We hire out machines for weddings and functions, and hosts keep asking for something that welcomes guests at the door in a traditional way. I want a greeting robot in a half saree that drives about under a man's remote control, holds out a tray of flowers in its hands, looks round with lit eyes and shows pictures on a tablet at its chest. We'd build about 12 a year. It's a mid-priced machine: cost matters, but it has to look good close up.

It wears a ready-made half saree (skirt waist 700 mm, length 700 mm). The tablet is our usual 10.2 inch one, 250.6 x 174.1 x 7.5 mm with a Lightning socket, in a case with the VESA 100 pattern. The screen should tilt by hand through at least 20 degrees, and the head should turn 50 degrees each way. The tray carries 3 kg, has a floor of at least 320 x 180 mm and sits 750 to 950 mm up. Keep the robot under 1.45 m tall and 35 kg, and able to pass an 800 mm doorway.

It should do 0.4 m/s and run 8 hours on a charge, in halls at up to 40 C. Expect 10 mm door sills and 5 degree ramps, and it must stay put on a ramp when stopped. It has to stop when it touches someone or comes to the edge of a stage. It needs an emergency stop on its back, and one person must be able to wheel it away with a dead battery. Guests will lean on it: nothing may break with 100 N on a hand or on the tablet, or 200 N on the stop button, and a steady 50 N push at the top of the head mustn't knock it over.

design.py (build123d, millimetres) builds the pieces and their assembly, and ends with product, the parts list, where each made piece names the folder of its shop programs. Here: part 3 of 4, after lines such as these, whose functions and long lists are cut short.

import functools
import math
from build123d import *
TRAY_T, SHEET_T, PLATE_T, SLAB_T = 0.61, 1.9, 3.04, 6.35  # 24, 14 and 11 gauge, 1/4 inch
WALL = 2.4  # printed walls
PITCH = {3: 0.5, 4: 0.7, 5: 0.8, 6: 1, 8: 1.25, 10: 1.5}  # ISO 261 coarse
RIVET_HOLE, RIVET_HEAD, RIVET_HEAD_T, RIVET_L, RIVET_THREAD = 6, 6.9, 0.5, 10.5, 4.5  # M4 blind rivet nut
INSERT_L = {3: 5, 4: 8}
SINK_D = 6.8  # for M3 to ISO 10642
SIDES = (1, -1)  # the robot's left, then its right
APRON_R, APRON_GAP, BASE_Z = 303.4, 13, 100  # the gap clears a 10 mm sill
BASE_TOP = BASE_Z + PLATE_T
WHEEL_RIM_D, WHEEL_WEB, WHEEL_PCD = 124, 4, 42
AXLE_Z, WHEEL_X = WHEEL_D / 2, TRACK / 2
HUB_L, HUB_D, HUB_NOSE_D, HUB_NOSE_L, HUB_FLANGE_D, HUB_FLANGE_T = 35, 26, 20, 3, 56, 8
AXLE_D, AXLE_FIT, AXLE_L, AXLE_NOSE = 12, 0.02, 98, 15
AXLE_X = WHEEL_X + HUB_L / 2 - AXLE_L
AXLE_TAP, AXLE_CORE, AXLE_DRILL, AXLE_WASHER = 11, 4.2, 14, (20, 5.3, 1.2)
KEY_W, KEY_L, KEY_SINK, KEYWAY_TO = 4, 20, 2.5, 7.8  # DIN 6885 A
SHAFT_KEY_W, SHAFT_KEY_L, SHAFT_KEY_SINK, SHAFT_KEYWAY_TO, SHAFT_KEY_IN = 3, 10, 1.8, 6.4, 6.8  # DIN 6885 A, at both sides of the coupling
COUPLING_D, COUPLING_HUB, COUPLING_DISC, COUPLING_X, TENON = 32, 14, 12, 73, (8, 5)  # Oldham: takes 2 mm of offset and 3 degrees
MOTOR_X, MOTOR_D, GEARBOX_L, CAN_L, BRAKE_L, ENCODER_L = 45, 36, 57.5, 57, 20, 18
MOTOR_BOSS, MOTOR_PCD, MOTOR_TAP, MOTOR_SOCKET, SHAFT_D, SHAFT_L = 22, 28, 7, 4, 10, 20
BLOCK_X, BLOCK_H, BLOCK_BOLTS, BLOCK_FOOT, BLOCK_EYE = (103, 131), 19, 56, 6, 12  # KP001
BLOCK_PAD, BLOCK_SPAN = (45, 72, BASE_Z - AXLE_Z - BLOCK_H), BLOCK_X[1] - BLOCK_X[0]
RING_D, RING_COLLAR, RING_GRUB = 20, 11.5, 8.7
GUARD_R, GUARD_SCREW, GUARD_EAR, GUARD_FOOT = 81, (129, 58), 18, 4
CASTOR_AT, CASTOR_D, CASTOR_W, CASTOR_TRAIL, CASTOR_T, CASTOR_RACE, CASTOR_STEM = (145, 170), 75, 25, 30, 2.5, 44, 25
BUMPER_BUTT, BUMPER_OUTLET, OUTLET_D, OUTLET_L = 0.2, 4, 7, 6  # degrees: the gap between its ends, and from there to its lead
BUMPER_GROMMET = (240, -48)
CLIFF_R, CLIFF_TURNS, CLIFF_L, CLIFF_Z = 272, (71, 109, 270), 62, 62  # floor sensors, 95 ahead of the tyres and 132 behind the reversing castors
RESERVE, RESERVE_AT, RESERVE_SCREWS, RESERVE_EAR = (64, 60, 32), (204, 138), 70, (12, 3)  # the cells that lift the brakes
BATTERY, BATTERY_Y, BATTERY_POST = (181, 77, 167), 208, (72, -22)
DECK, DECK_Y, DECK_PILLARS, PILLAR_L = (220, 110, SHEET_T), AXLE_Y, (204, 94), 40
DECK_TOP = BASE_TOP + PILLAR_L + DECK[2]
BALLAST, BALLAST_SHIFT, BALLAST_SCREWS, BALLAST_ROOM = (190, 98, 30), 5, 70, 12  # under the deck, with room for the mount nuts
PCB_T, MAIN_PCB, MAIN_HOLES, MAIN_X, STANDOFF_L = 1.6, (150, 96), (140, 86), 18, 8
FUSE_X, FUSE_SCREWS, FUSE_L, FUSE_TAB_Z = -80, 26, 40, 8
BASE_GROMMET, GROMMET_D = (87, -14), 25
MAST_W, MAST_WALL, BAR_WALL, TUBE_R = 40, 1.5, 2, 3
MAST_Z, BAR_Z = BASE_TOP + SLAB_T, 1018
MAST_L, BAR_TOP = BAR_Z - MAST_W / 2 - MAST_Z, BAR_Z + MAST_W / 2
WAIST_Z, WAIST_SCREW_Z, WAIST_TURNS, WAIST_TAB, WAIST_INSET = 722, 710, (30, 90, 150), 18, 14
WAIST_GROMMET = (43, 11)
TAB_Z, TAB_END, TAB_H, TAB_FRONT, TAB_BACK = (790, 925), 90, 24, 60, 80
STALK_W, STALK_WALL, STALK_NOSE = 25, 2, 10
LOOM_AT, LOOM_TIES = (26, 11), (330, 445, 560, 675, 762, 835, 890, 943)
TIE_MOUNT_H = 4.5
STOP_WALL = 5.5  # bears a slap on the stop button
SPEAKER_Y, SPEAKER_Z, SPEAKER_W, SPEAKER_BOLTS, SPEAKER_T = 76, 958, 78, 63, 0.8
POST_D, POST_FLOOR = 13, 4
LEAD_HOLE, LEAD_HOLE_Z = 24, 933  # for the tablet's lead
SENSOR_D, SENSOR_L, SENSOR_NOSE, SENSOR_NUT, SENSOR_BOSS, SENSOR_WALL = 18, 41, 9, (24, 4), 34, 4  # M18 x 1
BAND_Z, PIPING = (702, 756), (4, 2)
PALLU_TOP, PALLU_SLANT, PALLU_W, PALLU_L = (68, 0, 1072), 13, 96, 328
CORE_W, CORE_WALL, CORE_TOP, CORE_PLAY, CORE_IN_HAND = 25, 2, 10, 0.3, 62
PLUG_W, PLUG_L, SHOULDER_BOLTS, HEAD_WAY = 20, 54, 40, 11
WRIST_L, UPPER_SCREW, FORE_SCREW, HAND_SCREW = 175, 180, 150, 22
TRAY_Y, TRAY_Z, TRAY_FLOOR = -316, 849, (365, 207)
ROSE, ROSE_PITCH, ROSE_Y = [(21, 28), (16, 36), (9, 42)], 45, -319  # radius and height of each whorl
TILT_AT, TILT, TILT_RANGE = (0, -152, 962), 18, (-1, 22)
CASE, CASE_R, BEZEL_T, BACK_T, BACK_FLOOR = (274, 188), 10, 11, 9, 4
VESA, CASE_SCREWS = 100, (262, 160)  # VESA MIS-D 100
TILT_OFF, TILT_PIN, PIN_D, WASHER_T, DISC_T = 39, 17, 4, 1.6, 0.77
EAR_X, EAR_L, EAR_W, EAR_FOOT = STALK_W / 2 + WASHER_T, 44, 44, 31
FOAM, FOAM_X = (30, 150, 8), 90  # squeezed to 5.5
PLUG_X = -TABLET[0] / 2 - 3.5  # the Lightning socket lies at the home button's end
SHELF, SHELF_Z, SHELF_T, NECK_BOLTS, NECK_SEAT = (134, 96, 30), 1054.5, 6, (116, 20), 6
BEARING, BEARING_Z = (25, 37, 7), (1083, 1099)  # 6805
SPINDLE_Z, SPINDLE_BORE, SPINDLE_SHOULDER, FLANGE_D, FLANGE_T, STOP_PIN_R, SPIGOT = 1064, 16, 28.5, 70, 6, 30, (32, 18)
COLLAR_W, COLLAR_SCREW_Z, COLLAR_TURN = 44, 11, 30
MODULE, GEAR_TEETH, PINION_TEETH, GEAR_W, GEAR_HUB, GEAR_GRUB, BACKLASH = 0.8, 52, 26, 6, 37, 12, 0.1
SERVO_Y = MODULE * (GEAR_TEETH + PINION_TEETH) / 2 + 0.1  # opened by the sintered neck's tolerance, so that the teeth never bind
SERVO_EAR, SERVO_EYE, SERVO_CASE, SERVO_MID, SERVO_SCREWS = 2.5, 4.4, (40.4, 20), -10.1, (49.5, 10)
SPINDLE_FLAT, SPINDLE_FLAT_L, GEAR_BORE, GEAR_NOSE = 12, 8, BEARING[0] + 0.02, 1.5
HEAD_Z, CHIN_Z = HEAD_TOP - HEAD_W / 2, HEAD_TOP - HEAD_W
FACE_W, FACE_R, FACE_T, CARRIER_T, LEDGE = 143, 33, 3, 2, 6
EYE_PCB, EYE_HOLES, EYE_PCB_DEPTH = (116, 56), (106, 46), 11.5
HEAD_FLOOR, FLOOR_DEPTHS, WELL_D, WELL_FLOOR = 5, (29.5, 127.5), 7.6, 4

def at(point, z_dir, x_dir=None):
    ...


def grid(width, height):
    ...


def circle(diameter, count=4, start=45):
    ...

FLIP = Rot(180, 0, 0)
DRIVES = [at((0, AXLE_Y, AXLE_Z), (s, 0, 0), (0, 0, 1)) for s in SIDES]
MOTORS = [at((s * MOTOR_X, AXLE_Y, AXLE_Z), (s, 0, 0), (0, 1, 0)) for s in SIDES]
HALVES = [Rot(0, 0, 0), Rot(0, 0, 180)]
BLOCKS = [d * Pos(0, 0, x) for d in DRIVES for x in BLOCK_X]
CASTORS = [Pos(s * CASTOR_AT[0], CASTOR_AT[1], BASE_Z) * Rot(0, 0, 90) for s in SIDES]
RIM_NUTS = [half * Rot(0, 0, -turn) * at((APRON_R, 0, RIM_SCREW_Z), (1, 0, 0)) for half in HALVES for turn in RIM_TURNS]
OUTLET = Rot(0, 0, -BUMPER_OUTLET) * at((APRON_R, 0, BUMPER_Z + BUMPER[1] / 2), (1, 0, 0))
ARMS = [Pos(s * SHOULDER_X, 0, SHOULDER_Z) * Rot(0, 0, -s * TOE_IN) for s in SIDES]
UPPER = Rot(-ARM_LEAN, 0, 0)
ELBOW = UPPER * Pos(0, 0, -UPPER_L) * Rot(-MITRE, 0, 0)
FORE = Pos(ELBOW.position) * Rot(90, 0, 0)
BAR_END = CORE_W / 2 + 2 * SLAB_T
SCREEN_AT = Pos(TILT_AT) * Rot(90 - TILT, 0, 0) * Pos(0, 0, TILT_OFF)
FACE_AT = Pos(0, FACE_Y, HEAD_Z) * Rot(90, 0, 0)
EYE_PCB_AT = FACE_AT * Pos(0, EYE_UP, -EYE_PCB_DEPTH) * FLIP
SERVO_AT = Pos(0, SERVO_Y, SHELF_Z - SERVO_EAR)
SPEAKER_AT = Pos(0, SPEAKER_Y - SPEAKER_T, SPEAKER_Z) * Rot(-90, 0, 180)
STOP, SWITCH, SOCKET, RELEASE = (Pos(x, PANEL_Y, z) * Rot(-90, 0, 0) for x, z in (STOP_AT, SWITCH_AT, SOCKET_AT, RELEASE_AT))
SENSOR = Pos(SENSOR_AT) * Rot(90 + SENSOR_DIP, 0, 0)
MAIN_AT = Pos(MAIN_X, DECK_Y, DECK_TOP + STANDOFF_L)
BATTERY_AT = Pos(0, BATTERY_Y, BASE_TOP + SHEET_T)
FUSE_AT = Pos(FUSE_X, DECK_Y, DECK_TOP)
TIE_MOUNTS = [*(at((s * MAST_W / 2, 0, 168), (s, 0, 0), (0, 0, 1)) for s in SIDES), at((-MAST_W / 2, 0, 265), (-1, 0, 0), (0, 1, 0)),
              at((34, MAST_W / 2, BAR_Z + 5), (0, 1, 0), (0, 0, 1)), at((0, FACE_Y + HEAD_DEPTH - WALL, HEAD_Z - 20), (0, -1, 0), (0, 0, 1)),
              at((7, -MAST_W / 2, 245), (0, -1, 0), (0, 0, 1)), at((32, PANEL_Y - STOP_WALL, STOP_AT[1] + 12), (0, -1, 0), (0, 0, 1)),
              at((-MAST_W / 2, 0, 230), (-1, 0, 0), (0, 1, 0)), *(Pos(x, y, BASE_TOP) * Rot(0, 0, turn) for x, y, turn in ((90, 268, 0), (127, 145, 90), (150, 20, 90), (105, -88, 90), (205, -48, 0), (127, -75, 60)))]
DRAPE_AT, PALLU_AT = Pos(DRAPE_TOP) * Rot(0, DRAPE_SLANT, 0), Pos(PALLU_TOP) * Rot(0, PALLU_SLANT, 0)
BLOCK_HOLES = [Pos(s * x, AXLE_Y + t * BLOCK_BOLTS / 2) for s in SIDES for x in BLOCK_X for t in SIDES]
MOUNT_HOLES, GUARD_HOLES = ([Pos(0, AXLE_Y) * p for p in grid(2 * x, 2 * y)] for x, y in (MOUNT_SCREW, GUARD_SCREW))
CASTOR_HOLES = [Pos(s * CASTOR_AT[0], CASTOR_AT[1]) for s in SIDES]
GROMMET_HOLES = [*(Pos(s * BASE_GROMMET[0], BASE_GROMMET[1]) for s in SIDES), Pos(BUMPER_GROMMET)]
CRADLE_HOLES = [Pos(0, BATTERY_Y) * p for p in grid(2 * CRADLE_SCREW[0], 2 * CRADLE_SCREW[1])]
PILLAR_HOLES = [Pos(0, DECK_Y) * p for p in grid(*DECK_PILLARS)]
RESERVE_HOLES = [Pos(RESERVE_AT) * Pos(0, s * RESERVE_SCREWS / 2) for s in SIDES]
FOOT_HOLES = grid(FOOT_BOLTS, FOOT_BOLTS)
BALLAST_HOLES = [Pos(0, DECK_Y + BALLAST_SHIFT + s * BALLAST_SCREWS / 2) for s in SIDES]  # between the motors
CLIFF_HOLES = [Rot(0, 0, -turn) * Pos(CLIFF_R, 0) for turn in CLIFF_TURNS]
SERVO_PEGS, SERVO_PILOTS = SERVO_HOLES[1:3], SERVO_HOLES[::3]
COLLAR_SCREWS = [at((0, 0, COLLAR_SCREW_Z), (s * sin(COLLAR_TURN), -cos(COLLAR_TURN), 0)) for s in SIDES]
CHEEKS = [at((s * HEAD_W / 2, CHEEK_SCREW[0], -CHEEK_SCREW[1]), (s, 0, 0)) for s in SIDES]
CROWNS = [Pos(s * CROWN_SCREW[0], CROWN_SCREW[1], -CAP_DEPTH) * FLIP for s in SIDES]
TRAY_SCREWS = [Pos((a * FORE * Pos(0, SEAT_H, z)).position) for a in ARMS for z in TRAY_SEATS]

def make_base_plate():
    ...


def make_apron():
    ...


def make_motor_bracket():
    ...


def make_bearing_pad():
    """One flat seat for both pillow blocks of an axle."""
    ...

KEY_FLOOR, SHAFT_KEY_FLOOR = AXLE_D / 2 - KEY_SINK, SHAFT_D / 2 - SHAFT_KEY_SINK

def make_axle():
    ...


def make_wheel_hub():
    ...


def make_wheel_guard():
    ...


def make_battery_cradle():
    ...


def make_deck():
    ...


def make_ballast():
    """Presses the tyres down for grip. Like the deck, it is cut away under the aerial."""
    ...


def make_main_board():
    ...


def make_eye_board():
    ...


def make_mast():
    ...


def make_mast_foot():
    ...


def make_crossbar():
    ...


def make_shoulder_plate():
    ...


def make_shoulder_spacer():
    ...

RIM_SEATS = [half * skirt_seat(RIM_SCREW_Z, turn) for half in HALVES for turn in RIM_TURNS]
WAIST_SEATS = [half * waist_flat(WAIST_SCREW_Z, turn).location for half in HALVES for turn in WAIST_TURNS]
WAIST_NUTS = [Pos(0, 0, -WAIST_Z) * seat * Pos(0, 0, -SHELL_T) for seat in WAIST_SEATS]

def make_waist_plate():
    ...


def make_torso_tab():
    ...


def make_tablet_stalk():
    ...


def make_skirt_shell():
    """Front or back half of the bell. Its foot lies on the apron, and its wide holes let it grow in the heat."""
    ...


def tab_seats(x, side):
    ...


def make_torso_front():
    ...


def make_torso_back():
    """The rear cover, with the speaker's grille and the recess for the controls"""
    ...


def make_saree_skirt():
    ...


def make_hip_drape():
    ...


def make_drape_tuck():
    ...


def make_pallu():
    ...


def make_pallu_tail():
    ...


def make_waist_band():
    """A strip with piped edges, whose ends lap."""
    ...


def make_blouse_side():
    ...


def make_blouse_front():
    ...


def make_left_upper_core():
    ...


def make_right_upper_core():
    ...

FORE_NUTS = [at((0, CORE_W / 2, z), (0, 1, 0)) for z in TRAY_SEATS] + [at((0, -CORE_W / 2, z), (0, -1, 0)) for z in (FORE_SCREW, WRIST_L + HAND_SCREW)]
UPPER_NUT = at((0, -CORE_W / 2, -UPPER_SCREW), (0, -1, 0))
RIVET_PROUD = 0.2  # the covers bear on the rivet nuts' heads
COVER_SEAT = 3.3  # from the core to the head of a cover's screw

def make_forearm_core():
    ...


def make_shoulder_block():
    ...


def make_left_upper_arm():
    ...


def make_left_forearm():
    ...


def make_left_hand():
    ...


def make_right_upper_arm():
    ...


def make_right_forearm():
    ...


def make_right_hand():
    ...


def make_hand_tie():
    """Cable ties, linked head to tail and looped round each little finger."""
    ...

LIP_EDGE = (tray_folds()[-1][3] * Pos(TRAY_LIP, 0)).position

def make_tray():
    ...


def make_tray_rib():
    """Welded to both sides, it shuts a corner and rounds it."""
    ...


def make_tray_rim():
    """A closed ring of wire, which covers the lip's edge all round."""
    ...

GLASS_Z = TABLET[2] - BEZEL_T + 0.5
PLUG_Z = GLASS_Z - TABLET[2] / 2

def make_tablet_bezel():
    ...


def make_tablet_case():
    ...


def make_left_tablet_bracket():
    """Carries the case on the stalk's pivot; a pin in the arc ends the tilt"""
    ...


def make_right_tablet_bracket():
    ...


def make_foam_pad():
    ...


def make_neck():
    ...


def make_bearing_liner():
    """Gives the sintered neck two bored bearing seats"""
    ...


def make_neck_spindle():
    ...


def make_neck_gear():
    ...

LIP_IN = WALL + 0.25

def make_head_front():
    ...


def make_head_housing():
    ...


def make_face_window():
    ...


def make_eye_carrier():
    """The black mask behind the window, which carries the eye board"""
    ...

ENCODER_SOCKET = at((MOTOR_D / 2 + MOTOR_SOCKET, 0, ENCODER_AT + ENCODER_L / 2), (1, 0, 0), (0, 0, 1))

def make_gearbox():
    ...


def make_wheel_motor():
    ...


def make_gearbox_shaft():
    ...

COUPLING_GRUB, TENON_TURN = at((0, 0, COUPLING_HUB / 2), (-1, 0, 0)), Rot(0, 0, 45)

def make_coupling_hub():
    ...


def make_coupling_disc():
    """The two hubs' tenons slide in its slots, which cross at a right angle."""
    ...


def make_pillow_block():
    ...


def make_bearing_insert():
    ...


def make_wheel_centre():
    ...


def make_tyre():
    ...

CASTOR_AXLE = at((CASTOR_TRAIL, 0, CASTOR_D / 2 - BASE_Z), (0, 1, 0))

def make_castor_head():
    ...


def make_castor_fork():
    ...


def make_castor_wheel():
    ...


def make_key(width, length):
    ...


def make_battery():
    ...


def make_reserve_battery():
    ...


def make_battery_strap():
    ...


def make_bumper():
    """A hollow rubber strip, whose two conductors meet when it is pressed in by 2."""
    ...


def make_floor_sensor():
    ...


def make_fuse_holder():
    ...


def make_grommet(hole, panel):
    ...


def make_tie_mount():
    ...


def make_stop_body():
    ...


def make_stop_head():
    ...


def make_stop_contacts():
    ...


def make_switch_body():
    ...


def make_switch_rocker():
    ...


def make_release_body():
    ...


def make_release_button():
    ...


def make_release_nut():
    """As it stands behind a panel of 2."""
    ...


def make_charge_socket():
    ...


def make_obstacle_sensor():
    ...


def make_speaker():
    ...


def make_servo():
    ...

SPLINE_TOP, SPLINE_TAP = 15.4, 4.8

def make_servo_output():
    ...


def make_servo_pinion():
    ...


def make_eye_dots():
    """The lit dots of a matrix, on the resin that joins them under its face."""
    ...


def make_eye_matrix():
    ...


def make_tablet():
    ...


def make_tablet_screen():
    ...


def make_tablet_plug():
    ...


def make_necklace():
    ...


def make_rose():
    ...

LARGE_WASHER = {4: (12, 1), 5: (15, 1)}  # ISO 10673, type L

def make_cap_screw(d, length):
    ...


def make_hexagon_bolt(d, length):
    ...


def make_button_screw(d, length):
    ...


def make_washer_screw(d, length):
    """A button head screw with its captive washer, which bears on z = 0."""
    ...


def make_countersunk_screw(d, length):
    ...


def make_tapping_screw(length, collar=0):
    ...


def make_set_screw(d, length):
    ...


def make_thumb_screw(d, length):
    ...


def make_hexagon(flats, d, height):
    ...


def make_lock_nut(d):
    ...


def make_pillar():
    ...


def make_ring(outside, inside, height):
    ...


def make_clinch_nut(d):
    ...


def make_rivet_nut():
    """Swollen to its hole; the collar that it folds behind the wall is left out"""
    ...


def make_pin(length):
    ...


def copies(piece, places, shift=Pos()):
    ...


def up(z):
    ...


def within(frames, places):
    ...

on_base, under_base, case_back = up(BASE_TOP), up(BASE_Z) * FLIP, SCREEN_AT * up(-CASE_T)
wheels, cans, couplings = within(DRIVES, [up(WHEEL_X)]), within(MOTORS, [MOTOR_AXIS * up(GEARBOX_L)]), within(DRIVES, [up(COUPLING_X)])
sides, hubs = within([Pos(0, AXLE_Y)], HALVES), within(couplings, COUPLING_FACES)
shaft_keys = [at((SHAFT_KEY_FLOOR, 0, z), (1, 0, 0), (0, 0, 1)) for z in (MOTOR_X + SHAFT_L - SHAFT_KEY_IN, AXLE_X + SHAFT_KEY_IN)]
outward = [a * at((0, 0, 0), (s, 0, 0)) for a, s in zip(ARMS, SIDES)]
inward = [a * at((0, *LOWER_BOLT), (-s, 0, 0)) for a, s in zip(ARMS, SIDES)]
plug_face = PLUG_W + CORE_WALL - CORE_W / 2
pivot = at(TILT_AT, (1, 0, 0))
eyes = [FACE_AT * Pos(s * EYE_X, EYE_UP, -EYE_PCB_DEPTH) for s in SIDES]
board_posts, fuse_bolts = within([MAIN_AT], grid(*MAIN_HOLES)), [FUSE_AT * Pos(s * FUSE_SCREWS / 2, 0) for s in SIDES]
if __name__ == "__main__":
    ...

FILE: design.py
    terminals = [BATTERY_AT * Pos(s * BATTERY_POST[0], BATTERY_POST[1], BATTERY[2] + 3) for s in SIDES]
    roses = [Pos((k % 8 - 3.5) * ROSE_PITCH, ROSE_Y + (k // 8 - 1.5) * ROSE_PITCH, TRAY_Z + TRAY_T) * Rot(0, 0, 25 * k) for k in range(32)]
    assembly = Compound(children=[
        up(BASE_Z) * make_base_plate(),  # Base plate-1
        Pos() * make_apron(),  # Apron-1
        *copies(make_clinch_nut(6), BLOCK_HOLES, on_base),  # Block nut
        *copies(make_clinch_nut(5), MOUNT_HOLES, on_base),  # Mount nut
        *copies(make_clinch_nut(6), FOOT_HOLES, under_base),  # Foot nut
        *copies(make_clinch_nut(5), CRADLE_HOLES, under_base),  # Cradle nut
        *copies(make_clinch_nut(4), GUARD_HOLES, under_base),  # Guard nut
        *copies(make_castor_head(), CASTORS),  # Castor head
        *copies(make_castor_fork(), CASTORS),  # Castor fork
        *copies(make_castor_wheel(), CASTORS, CASTOR_AXLE),  # Castor wheel
        *copies(make_lock_nut(10), CASTOR_HOLES, on_base),  # Castor nut
        Pos() * make_bumper(),  # Bumper-1
        *copies(make_floor_sensor(), CLIFF_HOLES, up(CLIFF_Z)),  # Floor sensor
        *copies(make_hexagon(SENSOR_NUT[0], SENSOR_D, SENSOR_NUT[1]), within(CLIFF_HOLES, [under_base, on_base])),  # Floor sensor nut
        *copies(make_axle(), DRIVES, up(AXLE_X)),  # Axle
        *copies(make_key(KEY_W, KEY_L), wheels, at((KEY_FLOOR, 0, 0), (1, 0, 0), (0, 0, 1))),  # Axle key
        *copies(make_ring(*AXLE_WASHER), wheels, up(HUB_L / 2)),  # Axle washer
        *copies(make_button_screw(5, 10), wheels, up(HUB_L / 2 + AXLE_WASHER[2])),  # Axle screw
        *copies(make_wheel_hub(), wheels),  # Wheel hub
        *copies(make_wheel_centre(), wheels),  # Wheel centre
        *copies(make_tyre(), wheels),  # Tyre
        *copies(make_cap_screw(5, 12), within(wheels, circle(WHEEL_PCD)), up(WHEEL_WEB / 2)),  # Wheel screw
        *copies(make_pillow_block(), BLOCKS),  # Pillow block
        *copies(make_bearing_insert(), BLOCKS),  # Bearing insert
        *copies(make_set_screw(4, 4), BLOCKS, at((AXLE_FIT / 2 - RING_D / 2, 0, RING_GRUB), (-1, 0, 0))),  # Insert set screw
        *copies(make_bearing_pad(), sides, Pos(sum(BLOCK_X) / 2, 0, BASE_Z - BLOCK_PAD[2] / 2)),  # Bearing pad
        *copies(make_cap_screw(6, 20), BLOCK_HOLES, up(AXLE_Z + BLOCK_H - BLOCK_FOOT) * FLIP),  # Block screw
        *copies(make_coupling_hub(), hubs),  # Coupling hub
        *copies(make_coupling_disc(), couplings),  # Coupling disc
        *copies(make_key(SHAFT_KEY_W, SHAFT_KEY_L), within(DRIVES, shaft_keys)),  # Coupling key
        *copies(make_set_screw(5, 10), hubs, COUPLING_GRUB * up((SHAFT_D - AXLE_FIT) / 2 + 10)),  # Coupling set screw
        *copies(make_motor_bracket(), sides, up(BASE_Z)),  # Motor bracket
        *copies(make_button_screw(5, 10), MOUNT_HOLES, under_base * up(PLATE_T)),  # Mount screw
        *copies(make_gearbox(), MOTORS),  # Gearbox
        *copies(make_wheel_motor(), cans),  # Wheel motor
        *copies(make_gearbox_shaft(), DRIVES, up(MOTOR_X)),  # Gearbox shaft
        *copies(make_cap_screw(3, 8), within(MOTORS, circle(MOTOR_PCD)), up(PLATE_T)),  # Gearbox screw
        *copies(make_wheel_guard(), sides, on_base),  # Wheel guard
        *copies(make_button_screw(4, 10), GUARD_HOLES, up(BASE_TOP + GUARD_FOOT)),  # Guard screw
        *copies(make_clinch_nut(5), RIM_NUTS, FLIP * up(SHEET_T)),  # Rim nut
        *copies(make_grommet(GROMMET_D, PLATE_T), GROMMET_HOLES, up(BASE_Z)),  # Base grommet
        Pos(0, BATTERY_Y, BASE_TOP) * make_battery_cradle(),  # Battery cradle-1
        *copies(make_button_screw(5, 10), CRADLE_HOLES, up(BASE_TOP + SHEET_T)),  # Cradle screw
        BATTERY_AT * make_battery(),  # Battery-1
        BATTERY_AT * make_battery_strap(),  # Battery strap-1
        Pos(*RESERVE_AT, BASE_TOP) * make_reserve_battery(),  # Reserve battery-1
        *copies(make_cap_screw(3, 12), RESERVE_HOLES, up(BASE_TOP + RESERVE_EAR[1])),  # Reserve screw
        *copies(make_lock_nut(3), RESERVE_HOLES, under_base),  # Reserve nut
        *copies(make_clinch_nut(6), BALLAST_HOLES, under_base),  # Ballast nut
        Pos(0, DECK_Y, BASE_TOP) * make_ballast(),  # Ballast-1
        *copies(make_cap_screw(6, 40), BALLAST_HOLES, up(BASE_TOP + BALLAST[2])),  # Ballast screw
        *copies(make_button_screw(5, 8), terminals),  # Terminal screw
        *copies(make_pillar(), PILLAR_HOLES, on_base),  # Deck pillar
        *copies(make_button_screw(4, 10), PILLAR_HOLES, under_base),  # Pillar screw
        Pos(0, DECK_Y, BASE_TOP + PILLAR_L) * make_deck(),  # Deck-1
        *copies(make_button_screw(4, 10), PILLAR_HOLES, up(DECK_TOP)),  # Deck screw
        *copies(make_hexagon(5.5, 3, STANDOFF_L), board_posts, up(-STANDOFF_L)),  # Board standoff
        *copies(make_button_screw(3, 6), board_posts, up(-STANDOFF_L - DECK[2]) * FLIP),  # Standoff screw
        MAIN_AT * make_main_board(),  # Main board-1
        *copies(make_button_screw(3, 5), board_posts, up(PCB_T)),  # Board screw
        FUSE_AT * make_fuse_holder(),  # Fuse holder-1
        *copies(make_cap_screw(3, 12), fuse_bolts, up(3)),  # Holder screw
        *copies(make_lock_nut(3), fuse_bolts, up(-DECK[2]) * FLIP),  # Holder nut
        on_base * make_mast_foot(),  # Mast foot-1
        up(MAST_Z) * make_mast(),  # Mast-1
        up(WAIST_Z) * make_waist_plate(),  # Waist plate-1
        *copies(make_clinch_nut(4), within([up(WAIST_Z)], WAIST_NUTS), FLIP * up(SHEET_T)),  # Waist nut
        *copies(make_torso_tab(), [half * up(z) for z in TAB_Z for half in HALVES], Rot(90, 0, 0)),  # Torso tab
        *copies(make_clinch_nut(4), tab_seats(TAB_BACK, -1)),  # Tab nut
        Pos(TILT_AT) * Rot(-90, 0, 0) * make_tablet_stalk(),  # Tablet stalk-1
        up(BAR_Z) * make_crossbar(),  # Crossbar-1
        *copies(make_shoulder_plate(), [a * Pos(s * (SLAB_T / 2 - BAR_END), 0) for a, s in zip(ARMS, SIDES)], Plane.YZ.location),  # Shoulder plate
        *copies(make_cap_screw(6, 16), FOOT_HOLES, up(MAST_Z)),  # Foot screw
        Pos(*WAIST_GROMMET, WAIST_Z) * make_grommet(GROMMET_D, SHEET_T),  # Waist grommet-1
        *copies(make_skirt_shell(), HALVES),  # Skirt shell
        *copies(make_washer_screw(5, 10), RIM_SEATS),  # Rim screw
        *copies(make_washer_screw(4, 10), WAIST_SEATS),  # Waist screw
        *copies(make_shoulder_spacer(), [a * UPPER * at((-s * (CORE_W + SLAB_T) / 2, 0, -SHOULDER_BOLTS / 2), (1, 0, 0), (0, 0, 1)) for a, s in zip(ARMS, SIDES)]),  # Shoulder spacer
        ARMS[0] * UPPER * make_left_upper_core(),  # Left upper core-1
        ARMS[1] * UPPER * make_right_upper_core(),  # Right upper core-1
        *copies(make_forearm_core(), ARMS, FORE),  # Forearm core
        *copies(make_rivet_nut(), within(ARMS, [UPPER * UPPER_NUT, *within([FORE], FORE_NUTS)]), up(RIVET_PROUD)),  # Arm rivet nut
        *copies(make_shoulder_block(), [a * Pos(s * (plug_face - PLUG_W / 2), 0) for a, s in zip(ARMS, SIDES)], UPPER),  # Shoulder block
        *copies(make_cap_screw(6, 35), outward, up(plug_face)),  # Upper shoulder screw
        *copies(make_hexagon_bolt(6, 30), inward, up(BAR_END)),  # Lower shoulder screw
        ARMS[0] * ELBOW * make_left_upper_arm(),  # Left upper arm-1
        ARMS[1] * ELBOW * make_right_upper_arm(),  # Right upper arm-1
        ARMS[0] * FORE * make_left_forearm(),  # Left forearm-1
        ARMS[1] * FORE * make_right_forearm(),  # Right forearm-1
        ARMS[0] * FORE * up(WRIST_L) * make_left_hand(),  # Left hand-1
        ARMS[1] * FORE * up(WRIST_L) * make_right_hand(),  # Right hand-1
        *copies(make_button_screw(4, 16), within(ARMS, [UPPER * UPPER_NUT, FORE * FORE_NUTS[2], FORE * FORE_NUTS[3]]), up(COVER_SEAT)),  # Arm screw
        Pos() * make_hand_tie(),  # Hand tie-1
        Pos(0, TRAY_Y, TRAY_Z) * make_tray(),  # Tray-1
        *copies(make_tray_rib(), [Pos(0, TRAY_Y, TRAY_Z) * corner * Rot(0, 0, turn) for corner, turn in zip(grid(*TRAY_FLOOR), (45, -45, 135, -135))]),  # Tray rib
        Pos(0, TRAY_Y, TRAY_Z + LIP_EDGE.Z) * make_tray_rim(),  # Tray rim-1
        *copies(make_thumb_screw(4, 25), TRAY_SCREWS, up(TRAY_T)),  # Tray screw
        *copies(make_rose(), [r for k, r in enumerate(roses) if k % 3]),  # Orange rose
        *copies(make_rose(), roses[::3]),  # Red rose
        Pos() * make_neck(),  # Neck-1
        up(BEARING_Z[0]) * make_bearing_liner(),  # Bearing liner-1
        *copies(make_ring(BEARING[1], 29, BEARING[2]), map(up, BEARING_Z)),  # Neck bearing outer ring
        *copies(make_ring(28.8, BEARING[0], BEARING[2]), map(up, BEARING_Z)),  # Neck bearing inner ring
        up(SPINDLE_Z) * make_neck_spindle(),  # Neck spindle-1
        Pos(0, -STOP_PIN_R, CHIN_Z - 12) * make_pin(12),  # Neck stop pin-1
        up(SPINDLE_Z) * make_neck_gear(),  # Neck gear-1

        at((0, SPINDLE_FLAT + 6, SPINDLE_Z + GEAR_GRUB), (0, 1, 0)) * make_set_screw(4, 6),  # Gear set screw-1
        SERVO_AT * make_servo(),  # Neck servo-1
        SERVO_AT * make_servo_output(),  # Servo output-1
        Pos(0, SERVO_Y, SPINDLE_Z) * make_servo_pinion(),  # Servo pinion-1
        Pos(0, SERVO_Y, SPINDLE_Z + GEAR_W) * make_button_screw(3, 6),  # Pinion screw-1
        *copies(make_tapping_screw(9.5, 7.5), within([SERVO_AT], SERVO_PILOTS), FLIP),  # Servo screw
        *copies(make_cap_screw(4, 20), grid(*NECK_BOLTS), up(BAR_TOP + NECK_SEAT)),  # Neck screw
        *copies(make_rivet_nut(), grid(*NECK_BOLTS), up(BAR_TOP)),  # Neck rivet nut
        Pos() * make_torso_front(),  # Torso front-1
        *copies(make_ring(5, 4, -INSERT_L[4]), tab_seats(TAB_FRONT, -1), FLIP),  # Torso insert
        *copies(make_cap_screw(4, 10), tab_seats(TAB_FRONT, 1)),  # Torso screw
        SENSOR * make_obstacle_sensor(),  # Obstacle sensor-1
        *copies(make_hexagon(SENSOR_NUT[0], SENSOR_D, SENSOR_NUT[1]), [SENSOR, SENSOR * up(-SENSOR_WALL) * FLIP]),  # Sensor nut
        Pos() * make_torso_back(),  # Torso back-1
        *copies(make_cap_screw(4, 10), tab_seats(TAB_BACK, 1), up(POST_FLOOR)),  # Back screw
        SPEAKER_AT * make_speaker(),  # Speaker-1
        *copies(make_tapping_screw(9.5), within([SPEAKER_AT], grid(SPEAKER_BOLTS, SPEAKER_BOLTS)), FLIP),  # Speaker screw
        STOP * make_stop_body(),  # Stop button body-1
        STOP * make_stop_head(),  # Stop button head-1
        STOP * up(-STOP_WALL) * make_ring(29, 22, -6),  # Stop button nut-1
        STOP * make_stop_contacts(),  # Stop button contacts-1
        SWITCH * make_switch_body(),  # Main switch-1
        SWITCH * make_switch_rocker(),  # Main switch rocker-1
        SOCKET * make_charge_socket(),  # Charge socket-1
        SOCKET * up(-WALL) * make_hexagon(14, 12, -4.3),  # Charge socket nut-1
        RELEASE * make_release_body(),  # Brake release body-1
        RELEASE * make_release_button(),  # Brake release button-1
        RELEASE * up(2 - WALL) * make_release_nut(),  # Brake release nut-1
        case_back * make_left_tablet_bracket(),  # Left tablet bracket-1
        case_back * make_right_tablet_bracket(),  # Right tablet bracket-1
        *copies(make_clinch_nut(4), within([case_back], grid(VESA, VESA)), up(-PLATE_T) * FLIP),  # Case nut
        *copies(make_ring(18, 6.4, WASHER_T), [pivot, pivot * FLIP], up(STALK_W / 2)),  # Friction washer
        *copies(make_ring(12.5, 6.2, DISC_T), [pivot, pivot * FLIP], up(EAR_X + PLATE_T)),  # Disc spring
        pivot * up(EAR_X + PLATE_T + DISC_T) * make_cap_screw(6, 45),  # Tilt screw-1
        pivot * FLIP * up(EAR_X + PLATE_T + DISC_T) * make_lock_nut(6),  # Tilt nut-1
        Pos(-18, TILT_PIN, 0) * pivot * make_pin(36),  # Tilt stop pin-1
        case_back * make_tablet_case(),  # Tablet case-1
        *copies(make_button_screw(4, 10), within([case_back], grid(VESA, VESA)), up(BACK_FLOOR)),  # Case screw
        *copies(make_foam_pad(), [case_back * Pos(s * FOAM_X, 0, BACK_FLOOR) for s in SIDES]),  # Foam pad
        SCREEN_AT * up(GLASS_Z) * make_tablet(),  # Tablet-1
        SCREEN_AT * up(GLASS_Z) * make_tablet_screen(),  # Tablet screen-1
        SCREEN_AT * Pos(PLUG_X, 0, PLUG_Z) * Rot(0, 0, 180) * make_tablet_plug(),  # Tablet plug-1
        SCREEN_AT * make_tablet_bezel(),  # Tablet bezel-1
        *copies(make_ring(4, 3, -INSERT_L[3]), within([SCREEN_AT], grid(*CASE_SCREWS)), up(-BEZEL_T) * FLIP),  # Bezel insert
        *copies(make_button_screw(3, 12), within([case_back], grid(*CASE_SCREWS)), up(2) * FLIP),  # Bezel screw
        FACE_AT * make_head_housing(),  # Head housing-1
        *copies(make_button_screw(4, 12), within([up(CHIN_Z)], COLLAR_SCREWS), up(COLLAR_W / 2)),  # Collar screw
        FACE_AT * make_head_front(),  # Head front-1
        *copies(make_ring(4, 3, -INSERT_L[3]), within([FACE_AT], CROWNS + within(CHEEKS, [up(-LIP_IN)]))),  # Head insert
        *copies(make_countersunk_screw(3, 8), within([FACE_AT], CROWNS), up(WELL_FLOOR - (WELL_D - SINK_D) / 2)),  # Crown screw
        *copies(make_button_screw(3, 8), within([FACE_AT], CHEEKS)),  # Cheek screw
        FACE_AT * make_eye_carrier(),  # Eye carrier-1
        FACE_AT * up(-FACE_T) * make_face_window(),  # Face window-1
        EYE_PCB_AT * make_eye_board(),  # Eye board-1
        *copies(make_eye_matrix(), eyes),  # Eye matrix
        *copies(make_eye_dots(), eyes),  # Eye LED
        *copies(make_tapping_screw(8), within([EYE_PCB_AT], grid(*EYE_HOLES)), up(PCB_T)),  # Eye screw
        *copies(make_tie_mount(), TIE_MOUNTS),  # Tie mount
        Pos() * make_blouse_front(),  # Blouse front-1
        *copies(make_blouse_side(), HALVES),  # Blouse side
        Pos() * make_saree_skirt(),  # Saree skirt-1
        DRAPE_AT * make_hip_drape(),  # Hip drape-1
        Pos() * make_drape_tuck(),  # Drape tuck-1
        PALLU_AT * make_pallu(),  # Pallu-1
        Pos(PALLU_TOP) * make_pallu_tail(),  # Pallu tail-1
        up(BAND_Z[0]) * make_waist_band(),  # Waist band-1
        Pos() * make_necklace(),  # Necklace-1
    ])

    WHITE, FRAME, GREEN = "#f4f4f2 plastic", "dark grey paint", "#0d3020 fabric"
    STEEL, ALLOY, TUBE, BENT = "mild steel S235", "aluminium 6061-T6", "aluminium 6063-T6", "aluminium 5052-H32"
    X, Y, Z = Vector(1, 0, 0), Vector(0, 1, 0), Vector(0, 0, 1)
    GEAR_MOTOR = "right-angle planetary gear motor 36 mm, 115:1, 12 V 2 A, 52 rpm, 3.4 N m, keyed shaft 10, with Hall encoder and spring-applied brake 0.02 N m 3 W"
    COUPLING = "Oldham coupling 32 x 40, two keyed bores 10, acetal disc, 9 N m"
    CASTOR = "swivel castor, grey rubber wheel 75 x 25, 100 high, stem M10 x 25, for 60 kg"
    WHEEL = "drive wheel 150 x 32, rubber tyre on aluminium centre, bore 26"
    PILLOW_BLOCK = "pillow block ball bearing KP001, shaft 12, sealed"
    SERVO = "hobby servo standard 60 g, digital, 270 deg, 2 N m, with 250 mm lead and JR plug"
    STOP_BUTTON = "emergency stop button for a 22.3 hole, red mushroom 40, latching at 40 N or less, one NC block"
    ROCKER = "snap-in rocker switch, round 23 mm, single pole, 20 A 12 V"
    PUSH_BUTTON = "panel push button 16 mm, momentary, raised, 3 A"
    COMPUTER = "tablet computer 10.2 inch, Lightning socket 5 V 2 A"
    MATRIX = "LED dot matrix 1088AS, 8 x 8, 32 mm, red"
    BLOUSE = "saree blouse, lined silk, open back, hooks at front and sides"
    DRAPE_CLOTH = "half-saree drape (davani), silk with woven border"

    def way(place):
        return Plane(place).z_dir

    def taps(d, places, z0, z1, pitch=None, male=False):
        return [{"male": male, "d": d, "pitch": pitch or PITCH[d], "from": (p * up(z0)).position, "to": (p * up(z1)).position} for p in places]

    def unit(name, material, finish, grams, threads=(), **more):
        return {"bought": name, "material": material, "finish": finish, "grams": grams, **({"threads": threads} if threads else {}), **more}

    def each(piece, *numbers):
        """Copies of a piece: the first so many, or from one number to another."""
        return [f"{piece}-{k}" for k in range(numbers[0] if numbers[1:] else 1, numbers[-1] + 1)]

    def put(names, side=None, travel=60):
        return {"put": [names] if isinstance(names, str) else names, **({} if side is None else {"from": side, "travel": travel})}

    def group(name, *steps):
        return {"group": name, "steps": list(steps)}

    def castor(k):
        return [f"Castor {part}-{k}" for part in ("head", "fork", "wheel")]

    def pair(piece, k):
        return each(piece, 2 * k - 1, 2 * k)

    def drive_train(k):
        return [*(f"{piece}-{k}" for piece in ("Axle", "Axle key", "Axle washer", "Axle screw", "Wheel hub", "Wheel centre", "Tyre", "Coupling disc", "Gearbox shaft")), *each("Wheel screw", 4 * k - 3, 4 * k),
                *(name for piece in ("Bearing insert", "Insert set screw", "Coupling hub", "Coupling key", "Coupling set screw") for name in pair(piece, k))]

    def drive_steps(k, out):
        inner, outer = ([f"Pillow block-{n}", f"Bearing insert-{n}"] for n in (2 * k - 1, 2 * k))
        return [group(f"wheel {k}", put(f"Wheel hub-{k}"), put([f"Wheel centre-{k}", f"Tyre-{k}"], out), put(each("Wheel screw", 4 * k - 3, 4 * k), out)),
                group(f"axle {k}", put(f"Axle-{k}"), put(f"Axle key-{k}", Z), put(f"@wheel {k}", out), put(f"Axle washer-{k}", out), put(f"Axle screw-{k}", out),
                      put(outer, -out, 90), put(inner, -out), put(f"Coupling key-{2 * k}", Z)),
                put(f"Bearing pad-{k}", -Z), put(f"@axle {k}", -Z, 160), put(each("Block screw", 4 * k - 3, 4 * k), -Z, 120), put(pair("Insert set screw", k), -Z, 90),
                group(f"motor {k}", put([f"{piece}-{k}" for piece in ("Gearbox", "Wheel motor", "Gearbox shaft")]), put(f"Coupling key-{2 * k - 1}", Z),
                      put(f"Motor bracket-{k}", out), put(each("Gearbox screw", 4 * k - 3, 4 * k), out), put([*pair("Coupling hub", k), f"Coupling disc-{k}"], out), put(f"Coupling set screw-{2 * k - 1}", -Z)),
                {"put": [f"@motor {k}"], "path": [out * -AXLE_NOSE, Y * -45, Z * -120]}, put(pair("Mount screw", k), -Z, 120), put(f"Coupling set screw-{2 * k}", -Z, 90)]

    def arm_steps(k, side):
        arm, along, ahead = ARMS[k - 1], way(ARMS[k - 1] * UPPER), way(ARMS[k - 1] * FORE)
        return [group(f"{side} arm", put(f"{side} upper core-1"), put(f"Forearm core-{k}", ahead), put(f"Shoulder block-{k}", along, 90),
                      put(f"Arm rivet nut-{5 * k - 4}", way(arm * UPPER * UPPER_NUT)), put(each("Arm rivet nut", 5 * k - 3, 5 * k - 2), Z), put(each("Arm rivet nut", 5 * k - 1, 5 * k), -Z),
                      put(f"{side} upper arm-1", along, 280), put(f"{side} forearm-1", ahead, 280), put(f"{side} hand-1", ahead, 90),
                      put(f"Arm screw-{3 * k - 2}", way(arm * UPPER * UPPER_NUT)), put(each("Arm screw", 3 * k - 1, 3 * k), -Z)),
                put(f"Shoulder spacer-{k}", way(outward[k - 1])), put(f"@{side} arm", way(outward[k - 1]), 100), put(f"Upper shoulder screw-{k}", way(outward[k - 1]), 90), put(f"Lower shoulder screw-{k}", way(inward[k - 1]), 40)]

    made = {
        **dict.fromkeys(["Base plate", "Apron", "Ballast", "Motor bracket", "Mast foot", "Mast", "Waist plate", "Torso tab", "Tablet stalk", "Crossbar", "Shoulder plate"], (STEEL, FRAME)),
        **dict.fromkeys(["Bearing pad", "Wheel hub", "Neck spindle", "Neck gear", "Bearing liner"], (ALLOY, "aluminium")),
        **dict.fromkeys(["Battery cradle", "Deck", "Shoulder spacer"], (BENT, "aluminium")),
        **dict.fromkeys(["Left tablet bracket", "Right tablet bracket"], (BENT, "white paint")),
        **dict.fromkeys(["Left upper core", "Right upper core", "Forearm core", "Shoulder block"], (TUBE, "aluminium")),
        **dict.fromkeys(["Left upper arm", "Right upper arm", "Left forearm", "Right forearm", "Left hand", "Right hand", "Torso front", "Torso back",
                         "Tablet case", "Tablet bezel", "Head housing", "Head front"], ("PETG", WHITE)),
        **dict.fromkeys(["Wheel guard", "Eye carrier"], ("PETG", "#050505 plastic")),
        **dict.fromkeys(["Tray", "Tray rib", "Tray rim"], ("stainless steel 304", "polished stainless steel")),
        "Axle": ("steel C45", "blackened steel"), "Skirt shell": ("ABS", WHITE),
        "Neck": ("PA12", WHITE), "Foam pad": ("foam", "black foam"), "Face window": ("acrylic", "#0a0505 clear"),
        "Main board": ("FR4", "green"), "Eye board": ("FR4", "green"),
    }
    standard = {
        "ISO4762 M3x8": ["Gearbox screw"], "ISO4762 M3x12": ["Holder screw", "Reserve screw"], "ISO4762 M4x10": ["Torso screw", "Back screw"], "ISO4762 M4x20": ["Neck screw"],
        "ISO4762 M5x12": ["Wheel screw"], "ISO4762 M6x16": ["Foot screw"], "ISO4762 M6x20": ["Block screw"], "ISO4762 M6x35": ["Upper shoulder screw"], "ISO4762 M6x40": ["Ballast screw"],
        "ISO4762 M6x45": ["Tilt screw"], "ISO4017 M6x30": ["Lower shoulder screw"],
        "ISO7380 M3x5": ["Board screw"], "ISO7380 M3x6": ["Pinion screw", "Standoff screw"], "ISO7380 M3x8": ["Cheek screw"], "ISO7380 M3x12": ["Bezel screw"],
        "ISO7380 M4x10": ["Pillar screw", "Deck screw", "Case screw", "Guard screw"], "ISO7380 M4x12": ["Collar screw"], "ISO7380 M4x16": ["Arm screw"], "ISO7380 M5x8": ["Terminal screw"],
        "ISO7380 M5x10": ["Cradle screw", "Mount screw", "Axle screw"], "ISO10642 M3x8": ["Crown screw"],
        "ISO4026 M4x4": ["Insert set screw"], "ISO4026 M4x6": ["Gear set screw"], "ISO4026 M5x10": ["Coupling set screw"],
        "TAPPING 2.9x8": ["Eye screw"], "TAPPING 2.9x9.5": ["Speaker screw"],
        "ISO10511 M3": ["Holder nut", "Reserve nut"], "ISO7040 M6": ["Tilt nut"], "ISO7040 M10": ["Castor nut"],
        "CLINCH M4": ["Waist nut", "Case nut", "Tab nut", "Guard nut"], "CLINCH M5": ["Rim nut", "Mount nut", "Cradle nut"], "CLINCH M6": ["Block nut", "Foot nut", "Ballast nut"],
        "INSERT M3x5": ["Bezel insert", "Head insert"], "INSERT M4x8": ["Torso insert"],
        "ISO2338 4x12": ["Neck stop pin"], "ISO2338 4x36": ["Tilt stop pin"], "BEARING 6805": ["Neck bearing outer ring", "Neck bearing inner ring"],
    }
    bought = {
        "Castor head": unit(CASTOR, "zinc steel", "zinc steel", 63, taps(10, [Pos()], 0, CASTOR_STEM, male=True)),
        "Castor fork": unit(CASTOR, "zinc steel", "zinc steel", 118), "Castor wheel": unit(CASTOR, "rubber", "grey", 101),
        **dict.fromkeys(["Neck rivet nut", "Arm rivet nut"], unit("blind rivet nut M4, reduced head, sheet 0.5-3, steel", "zinc steel", "zinc steel", 1.1, taps(4, [Pos()], RIVET_THREAD - RIVET_L, -RIVET_L))),
        "Friction washer": unit("plastic washer M6, 6.4 x 18 x 1.6, wide, nylon", "pa66", "white nylon", 0.4),
        "Disc spring": unit("disc spring DIN 2093 A, 12.5 x 6.2 x 0.7, 660 N", "spring steel 51CrV4", "blackened steel", 0.5),  # drawn flat, at its height under 660 N
        "Axle key": unit("parallel key DIN6885 A 4 x 4 x 20, steel C45", "steel C45", "steel", 2.4),
        "Coupling key": unit("parallel key DIN6885 A 3 x 3 x 10, steel C45", "steel C45", "steel", 0.7),
        "Axle washer": unit("large or penny washer M5, 20 x 1.2, zinc steel", "mild steel", "zinc steel", 2.75),
        "Coupling hub": unit(COUPLING, "aluminium", "aluminium", 30, taps(5, [COUPLING_GRUB], SHAFT_D / 2, COUPLING_D / 2)), "Coupling disc": unit(COUPLING, "acetal (POM)", "black plastic", 10),
        "Wheel centre": unit(WHEEL, "aluminium", "aluminium", 175), "Tyre": unit(WHEEL, "rubber NR", "black rubber", 195),
        "Pillow block": unit(PILLOW_BLOCK, "zinc", "zinc", 55),
        "Bearing insert": unit(PILLOW_BLOCK, "bearing steel 100Cr6", "bright steel", 25, taps(4, [at((0, 0, RING_GRUB), (-1, 0, 0))], AXLE_D / 2, RING_D / 2)),
        "Gearbox": unit(GEAR_MOTOR, "steel and zinc", "steel", 300, taps(3, circle(MOTOR_PCD), 0, -MOTOR_TAP)),
        "Wheel motor": unit(GEAR_MOTOR, "zinc steel", "grey zinc steel", 325), "Gearbox shaft": unit(GEAR_MOTOR, "steel C45", "steel", 16),
        "Base grommet": unit("open grommet, hole 25, bore 19, groove 3", "rubber EPDM", "black rubber", 3.3),
        "Waist grommet": unit("open grommet, hole 25, bore 19, groove 2", "rubber EPDM", "black rubber", 3),
        "Battery": unit("LiFePO4 battery 12.8 V 30 Ah with protection board (BMS) and thermistor, M5 terminals", "ABS", "blue plastic", 3100,
                        taps(5, [BATTERY_AT.inverse() * t for t in terminals], 0, -10)),
        "Battery strap": unit("webbing strap 25 mm with cam buckle", "fabric", "black fabric", 35),
        "Reserve battery": unit("closed battery box with two ears, PTC protection and lead, with eight FR6 primary cells, 12 V 3 Ah", "ABS", "black plastic", 160),
        "Bumper": unit("safety edge 25 x 12, self-adhesive, 1905 long, closes at 15 N, with 8k2 end resistor and lead", "rubber EPDM", WHITE, 300),
        "Floor sensor": unit("photoelectric proximity sensor M18 x 1, background suppression, 30 to 100 mm, 10 to 30 V, NPN, with lead", "ABS", "black plastic", 35,
                             taps(SENSOR_D, [Pos()], 0, CLIFF_L, 1, True)),
        **{name: unit(f"button head screw M{d} x 10 with captive large washer {LARGE_WASHER[d][0]} x 1 (ISO 10673 L) and nylon locking patch", "zinc steel", "zinc steel", grams,
                      taps(d, [Pos()], 0, LARGE_WASHER[d][1] - 10, male=True)) for name, d, grams in (("Rim screw", 5, 3.6), ("Waist screw", 4, 2.2))},
        "Tie mount": unit("self-adhesive mount for ties, 19 x 19", "PA6", "white plastic", 0.8),
        "Deck pillar": unit("hexagon standoff M4 x 40, female-female, 7 across flats, brass", "brass", "brass", 13, taps(4, [Pos()], 0, 10) + taps(4, [Pos()], PILLAR_L, PILLAR_L - 10)),
        "Board standoff": unit("brass board spacer M3 x 8, tapped through", "brass", "brass", 1.3, taps(3, [Pos()], 0, STANDOFF_L)),
        "Fuse holder": unit("blade fuse holder with 6.3 mm tabs and 10 A 32 V fuse", "PA6", "black plastic", 16),
        "Tray screw": unit("knurled thumb screw M4 x 25, low, head 16 x 3.5", "stainless steel 304", "stainless steel", 8, taps(4, [Pos()], 0, -25, male=True)),
        "Orange rose": unit("rose head", "flower", "#f7601e fabric", 6, prop=True), "Red rose": unit("rose head, red", "flower", "#dc2a1c fabric", 6, prop=True),
        "Neck servo": unit(SERVO, "pa6, glass-filled", "black plastic", 59), "Servo output": unit(SERVO, "brass", "brass", 1.2, taps(3, [Pos()], SPLINE_TOP, SPLINE_TOP - SPLINE_TAP)),
        "Servo pinion": unit("servo spur gear module 0.8, 26 teeth, 25-tooth spline", "brass", "brass", 16),
        "Servo screw": unit("tapping screw with collar DIN 968 ST2.9 x 9.5", "zinc steel", "zinc steel", 0.8, taps(2.9, [Pos()], 0, -9.5, -1.1, True)),
        "Obstacle sensor": unit("ultrasonic proximity sensor M18 x 1, narrow beam, 65 to 600 mm, 10 to 30 V, NPN, M12 socket", "brass, nickel-plated", "black plastic", 35,
                                taps(SENSOR_D, [Pos()], SENSOR_NOSE - SENSOR_L, SENSOR_NOSE, 1, True)),
        **dict.fromkeys(["Sensor nut", "Floor sensor nut"], unit("panel nut M18 x 1", "brass, nickel-plated", "nickel", 8, taps(SENSOR_D, [Pos()], 0, SENSOR_NUT[1], 1))),
        "Speaker": unit("3 inch loudspeaker, square frame, 4 ohm, 10 W", "zinc steel", "black paint", 178),
        "Stop button body": unit(STOP_BUTTON, "pa6", "yellow plastic", 12, taps(22, [Pos()], -13, -0.5, 1.5, True)), "Stop button head": unit(STOP_BUTTON, "pa6", "red plastic", 14),
        "Stop button nut": unit(STOP_BUTTON, "pa6", "grey plastic", 4, taps(22, [Pos()], -6, 0, 1.5)), "Stop button contacts": unit(STOP_BUTTON, "pa6", "grey plastic", 17),
        "Main switch": unit(ROCKER, "pa6", "black plastic", 6), "Main switch rocker": unit(ROCKER, "pc", "black plastic", 2.5),
        "Brake release body": unit(PUSH_BUTTON, "stainless steel 304", "stainless steel", 13.7, taps(16, [Pos()], 0, -15, 1, True)),
        "Brake release button": unit(PUSH_BUTTON, "stainless steel 304", "stainless steel", 2.3), "Brake release nut": unit(PUSH_BUTTON, "nickel brass", "nickel", 2.4, taps(16, [Pos()], -2, -5, 1)),
        "Charge socket": unit("DC barrel socket 5.5 x 2.5 for a 12 mm panel hole, two tags, 24 V 5 A", "pa6, glass-filled", "black plastic", 2.6, taps(12, [Pos()], -14, 0, 1, True)),
        "Charge socket nut": unit("panel nut M12 x 1", "brass, nickel-plated", "nickel", 2, taps(12, [Pos()], -4.3, 0, 1)),
        "Tablet": unit(COMPUTER, "aluminium", "black paint", 400), "Tablet screen": unit(COMPUTER, "display panel", "#e4f1fb paint", 87),
        "Tablet plug": unit("flat, angled Lightning plug, moulded on a USB-A charging lead", "PVC", "white plastic", 3),
        "Eye matrix": unit(MATRIX, "epoxy", "#050505 plastic", 8), "Eye LED": unit(MATRIX, "epoxy", "#ff1c10 plastic", 0.3),
        "Necklace": unit("two-strand chain of cut beads with clasp, imitation gold", "ABS", "gold", 40),
        "Hand tie": unit("cable ties 2.5 x 160, nylon, four linked", "pa66", "white nylon", 1.6, flexible=True),
        "Saree skirt": unit("pleated wrap skirt (pavadai), lined silk, waist 700, length 700, hook-and-loop lap", "fabric", "#b38d36 fabric", 540),
        **{name: unit(DRAPE_CLOTH, "fabric", GREEN, grams) for name, grams in (("Hip drape", 170), ("Drape tuck", 10), ("Pallu", 20), ("Pallu tail", 20))},
        **{name: unit(BLOUSE, "fabric", "#23281a fabric", grams) for name, grams in (("Blouse front", 20), ("Blouse side", 50))},
        "Waist band": unit("woven saree belt 54 wide, piped, hook-and-loop lap", "fabric", "#55501f fabric", 25),
    }
    facing = way(SCREEN_AT)

    def spot(frame, *point):
        return (frame * Pos(*point)).position

    def plug(ref, **more):
        return {"board": "Main board-1", "ref": ref, **more}

    def tags(copy, by, out, *pins):
        return {"on": copy, "by": by, "at": sum(pins, Vector()) / len(pins), "out": out, "pins": {str(k): pin for k, pin in enumerate(pins, 1)}}

    def mounted(k, half=2.4, **more):
        return {"tie": f"Tie mount-{k}", "at": spot(TIE_MOUNTS[k - 1], 0, 0, TIE_MOUNT_H + half), "along": Plane(TIE_MOUNTS[k - 1]).x_dir, **more}

    def motor_lead(k, side, s):
        socket, n = cans[k - 1] * ENCODER_SOCKET, side[0]
        wires = (("+3V3", 26, "orange", 0.02), (f"{n}_ENC_A", 26, "yellow", 0.01), (f"{n}_ENC_B", 26, "green", 0.01), ("GND", 26, "brown", 0.02),
                 ("BRAKE_FEED", 26, "violet", 0.25), (f"{n}_B", 18, "black", 2), (f"{n}_A", 18, "red", 2), ("BRAKE", 26, "grey", 0.25))
        return {"name": f"{side} motor lead", "after": "@deck",
                "ends": {"main": plug(f"J{2 + k}", keyed=f"sleeve marked {side}"),
                         "motor": {"on": f"Wheel motor-{k}", "by": "Micro-Fit 2x4", "at": socket.position, "out": X * s, "row": Y, "keyed": "reaches only its own motor"}},
                "holds": {"mast": mounted(k, 3.2)},
                "runs": [{"via": ["main", 150, "mast", 150, spot(GROMMET_HOLES[k - 1], 0, 0, BASE_Z), "motor"], "cover": "braid"}],
                "wires": [[net, f"main.{pin}", f"motor.{pin}", f"AWG{size} silicone {colour}", amps] for pin, (net, size, colour, amps) in enumerate(wires, 1)]}

    def cliff_end(k):
        return {"on": f"Floor sensor-{k}", "by": "lead", "at": spot(CLIFF_HOLES[k - 1], 0, 0, CLIFF_Z + CLIFF_L), "out": Z}

    def cliff_cable(k):
        return {"kind": "3x0.14 cable", "d": 3.6, "from": "floor", "to": "sensor",
                "cores": [["STOP_FEED", "1", "1", "brown", 0.02], ["GND", "2", "2", "blue", 0.02], [f"FLOOR_{k}", "3", "3", "black", 0.01]]}

    # Rails: BAT, 12.8 V from the battery through the 10 A fuse; +12V behind the main switch, 8 A at most; VM behind the stop relay K1, 7 A fuse;
    #   STOP_FEED, 1 A fuse, and STOP behind the stop button; +5V and TAB5V from an LM2596 each, 3 A; SERVO5V behind the stop relay K2, 3 A fuse;
    #   +3V3 from the AMS1117, 0.5 A; CHARGE, 14.6 V 3 A from the socket, 5 A fuse; RESERVE, 12 V from the reserve battery, 1 A fuse.
    # The stop button opens the coils of K1, K2 and both brakes: wheels and head lose their power, and the servo its pulse, whatever the controller does.
    # Motor leads, J3 and J4: each motor on a DRV8871, 2 A and 3 A peak; its encoder on +3V3 and two inputs of the ESP32, which holds speed
    #   and heading and cuts a stalled wheel; its brake coil, 0.25 A, between BRAKE_FEED (STOP through D6) and Q2. Stop button, main switch or a fuse
    #   let both brakes close: 2.3 N m a wheel, against 1.2 N m on a 5 degree ramp.
    # Brake release: while the button on the back is held, the reserve battery lies straight across both brake coils, 0.5 A for 5 hours in all. It needs
    #   neither main battery, main switch, stop button nor controller, and D6 keeps it from the relays. Some 29 N then wheel the robot away.
    # Bumper lead, floor leads and base loom: bumper on J14, read as pressed, whole or broken; floor sensors on J11 to J13, which conduct while they see the floor;
    #   reserve battery on J15. On a touch, a drop or a broken lead the controller opens K1 and closes the brakes, and then only lets the robot creep back.
    # Mast loom: eyes (two MAX7219) on J6; tablet on J8; obstacle sensor on J10, which halts forward travel 240 ahead of the tray;
    #   neck servo, with its own potentiometer and its own lead, on J7.
    # Mast loom and back loom: main switch and charge socket on J2; stop button, speaker (PAM8302) and brake release on J5.
    ties = {f"tie {z}": {"tie": "Mast-1", "at": [*LOOM_AT, z], "along": Z} for z in LOOM_TIES}
    low, *rising, waist, panel, chest, top = ties
    back_plug, servo_plug = {"by": "Mini-Fit 2x5", "at": [60, 42, 850], "row": Y}, {"by": "Dupont 3", "at": [72, 11, 972], "row": Y}
    back_wires = [("BAT", "power.1", "switch.1", "AWG16 silicone red", 8), ("+12V", "power.2", "switch.2", "AWG16 silicone orange", 8),
                  ("GND", "power.3", "socket.2", "AWG20 silicone black", 3), ("CHARGE", "power.4", "socket.1", "AWG20 silicone red", 3),
                  ("STOP_FEED", "rear.1", "stop in.1", "AWG24 silicone yellow", 0.6), ("STOP", "rear.2", "stop out.1", "AWG24 silicone violet", 0.6),
                  ("SPK_P", "rear.3", "speaker.1", "AWG24 silicone white", 0.6), ("SPK_N", "rear.4", "speaker.2", "AWG24 silicone grey", 0.6),
                  ("PUSH_FEED", "rear.5", "release.1", "AWG24 silicone blue", 0.5), ("PUSH", "rear.6", "release.2", "AWG24 silicone brown", 0.5)]
    servo_wires = (("GND", "brown", 1), ("SERVO5V", "red", 1), ("PULSE", "orange", 0.01))
    harnesses = [
        {"name": "Battery lead", "after": "@deck",
         "ends": {"plus": {"on": "Battery-1", "by": "ring M5", "at": terminals[1].position, "out": -Y, "row": Z},
                  "fuse": {"on": "Fuse holder-1", "by": "spade 6.3", "at": spot(FUSE_AT, 0, FUSE_L / 2 + 1, FUSE_TAB_Z), "out": Y}},
         "holds": {"mast": mounted(8)}, "runs": [["plus", 198, "mast", 180, "fuse"]], "wires": [["PACK", "plus.1", "fuse.1", "AWG16 silicone red", 8]]},
        {"name": "Supply lead", "after": "@deck",
         "ends": {"main": plug("J1"), "minus": {"on": "Battery-1", "by": "ring M5", "at": terminals[0].position, "out": -Y, "row": Z},
                  "fuse": {"on": "Fuse holder-1", "by": "spade 6.3", "at": spot(FUSE_AT, 0, -FUSE_L / 2 - 1, FUSE_TAB_Z), "out": -Y}},
         "holds": {"mast": mounted(3)},
         "runs": [["main", 150, [FUSE_X + 15, DECK_Y - 30, DECK_TOP + 50], "fuse"], ["main", 175, "mast", 218, "minus"]],
         "wires": [["BAT", "fuse.1", "main.3", "AWG16 silicone red", 8], ["GND", "minus.1", "main.1", "AWG16 silicone black", 8]]},
        motor_lead(1, "Left", 1), motor_lead(2, "Right", -1),
        *[{"name": f"{side} floor lead", "after": "@deck", "ends": {"floor": plug(f"J{10 + k}", keyed=f"sleeve marked {side}"), "sensor": cliff_end(k)},
           "runs": [["floor", length, "sensor"]], "cables": [cliff_cable(k)]} for k, side, length in ((1, "Left", 120), (2, "Right", 130))],
        {"name": "Base loom", "after": "@deck",
         "ends": {"floor": plug("J13", keyed="sleeve marked Rear"), "reserve": plug("J15"), "sensor": cliff_end(3),
                  "cells": {"on": "Reserve battery-1", "by": "lead", "at": spot(Pos(RESERVE_AT), -24, -RESERVE[1] / 2, BASE_TOP + RESERVE[2] / 2), "out": -Y, "row": X, "pitch": 2}},
         "holds": {"tail": mounted(9, 1.8), "castor": mounted(10, 1.8), "side": mounted(11), "deck": mounted(12)},
         "runs": [["sensor", 115, "tail", 149, [126, 248, BASE_TOP + 6], "castor", 132, "side", 124, "deck"], ["cells", 100, "side"],
                  *[["deck", length, [117, y, DECK_TOP], end] for end, length, y in (("floor", 148, -145), ("reserve", 125, -130))]],
         "wires": [["RESERVE", "cells.1", "reserve.1", "AWG24 silicone red", 0.5], ["BRAKE", "cells.2", "reserve.2", "AWG24 silicone black", 0.5]], "cables": [cliff_cable(3)]},
        {"name": "Bumper lead", "after": "@deck",
         "ends": {"edge": plug("J14"), "bumper": {"on": "Bumper-1", "by": "lead", "at": spot(OUTLET, 0, 0, -OUTLET_L), "out": -way(OUTLET)}},
         "holds": {"plate": mounted(13, 1.6), "deck": mounted(14, 1.6)},
         "runs": [["bumper", 145, [*BUMPER_GROMMET, BASE_Z], "plate", 90, "deck", 148, [125, -125, DECK_TOP], "edge"]],
         "cables": [{"kind": "2x0.14 cable", "d": 3.2, "from": "edge", "to": "bumper", "cores": [["EDGE", "1", "1", "brown", 0.01], ["GND", "2", "2", "white", 0.01]]}]},
        {"name": "Mast loom", "after": "@neck",
         "ends": {"power": plug("J2"), "rear": plug("J5"), "face": plug("J6"), "neck": plug("J7"), "usb": plug("J8"), "range": plug("J10"), "eyes": {"board": "Eye board-1", "ref": "J1"},
                  "back": {**back_plug, "out": -Z, "mates": "Back loom.plug"}, "servo": {**servo_plug, "out": -X, "mates": "Servo lead.plug"},
                  "sensor": {"on": "Obstacle sensor-1", "by": "M12 4", "at": spot(SENSOR, 0, 0, SENSOR_NOSE - SENSOR_L), "out": -way(SENSOR), "after": "Torso screw-1"},
                  "tablet": {"on": "Tablet-1", "drawn": "Tablet plug-1", "by": "mould", "at": spot(SCREEN_AT, PLUG_X, 0, PLUG_Z - 14), "out": -facing}},
         "holds": {**ties, "stalk": {"tie": "Tablet stalk-1", "at": [0, -112, TILT_AT[2] - STALK_W / 2 - 2], "along": -Y, "after": "@tablet"},
                   "foot": mounted(6), "bar": mounted(4), "head": mounted(5, after="Tie mount-5")},
         "runs": [*[[end, length, "foot"] for end, length in (("power", 145), ("rear", 145), ("face", 150), ("neck", 150), ("usb", 175), ("range", 185))],
                  {"via": ["foot", 108, [26, -20, 288], low, *(step for tie in rising for step in (117, tie)), 98, [*WAIST_GROMMET, WAIST_Z], waist], "cover": "braid"}, [waist, 74, panel, 56, chest, 54, top],
                  {"via": [waist, 260, [42, 14, 812], [54, 18, 765], [58, 32, 748], [60, 46, 770], "back"], "cover": "braid"}, [waist, 150, [26, 32, 802], [0, 38, 822], [-30, 26, 824], "sensor"], [top, 55, "servo"],
                  [chest, 150, [30, 10, 904], [27, -15, 905], [0, -60, LEAD_HOLE_Z], [0, -94, LEAD_HOLE_Z + 4], "stalk", 175, [-60, -125, 935], "tablet"],
                  [top, 90, [33, 27, 985], "bar", 232, [29, 22, BAR_TOP + 7], [9, 7, BAR_TOP + 8], [0, 0, SPINDLE_Z], [0, 0, CHIN_Z + SPIGOT[1]], "head", 150, "eyes"]],
         "wires": [*[[net, source, f"back.{k}", wire, amps] for k, (net, source, _, wire, amps) in enumerate(back_wires, 1)],
                   *[[net, f"face.{k}", f"eyes.{k}", f"AWG26 silicone {colour}", amps] for k, (net, colour, amps) in
                     enumerate((("EYE5V", "red", 0.3), ("GND", "black", 0.3), ("DIN", "green", 0.01), ("LOAD", "blue", 0.01), ("CLK", "white", 0.01)), 1)],
                   *[[net, f"neck.{k}", f"servo.{k}", f"AWG22 silicone {colour}", amps] for k, (net, colour, amps) in enumerate(servo_wires, 1)]],
         "cables": [{"kind": "USB cable", "d": 3, "from": "usb", "to": "tablet", "amps": 2},
                    {"kind": "3x0.14 cable", "d": 3.6, "from": "range", "to": "sensor",
                     "cores": [["STOP_FEED", "1", "1", "brown", 0.04], ["GND", "2", "3", "blue", 0.04], ["OBSTACLE", "3", "4", "black", 0.01]]}]},
        {"name": "Servo lead", "after": "@neck",
         "ends": {"servo": {"on": "Neck servo-1", "by": "lead", "at": spot(SERVO_AT, SERVO_MID + SERVO_CASE[0] / 2, 0, -23), "out": X, "row": Y, "pitch": 1.6},
                  "plug": {**servo_plug, "out": X, "mates": "Mast loom.servo"}},
         "holds": {"bar": {"tie": "Crossbar-1", "at": [95, MAST_W / 2 + 2, BAR_Z + 8], "along": X}},
         "runs": [{"via": ["servo", 95, "bar", 135, [132, 38, 998], "plug"], "cover": "bonded"}],
         "wires": [[net, f"plug.{k}", f"servo.{k}", f"AWG22 silicone {colour}", amps] for k, (net, colour, amps) in enumerate(servo_wires, 1)]},
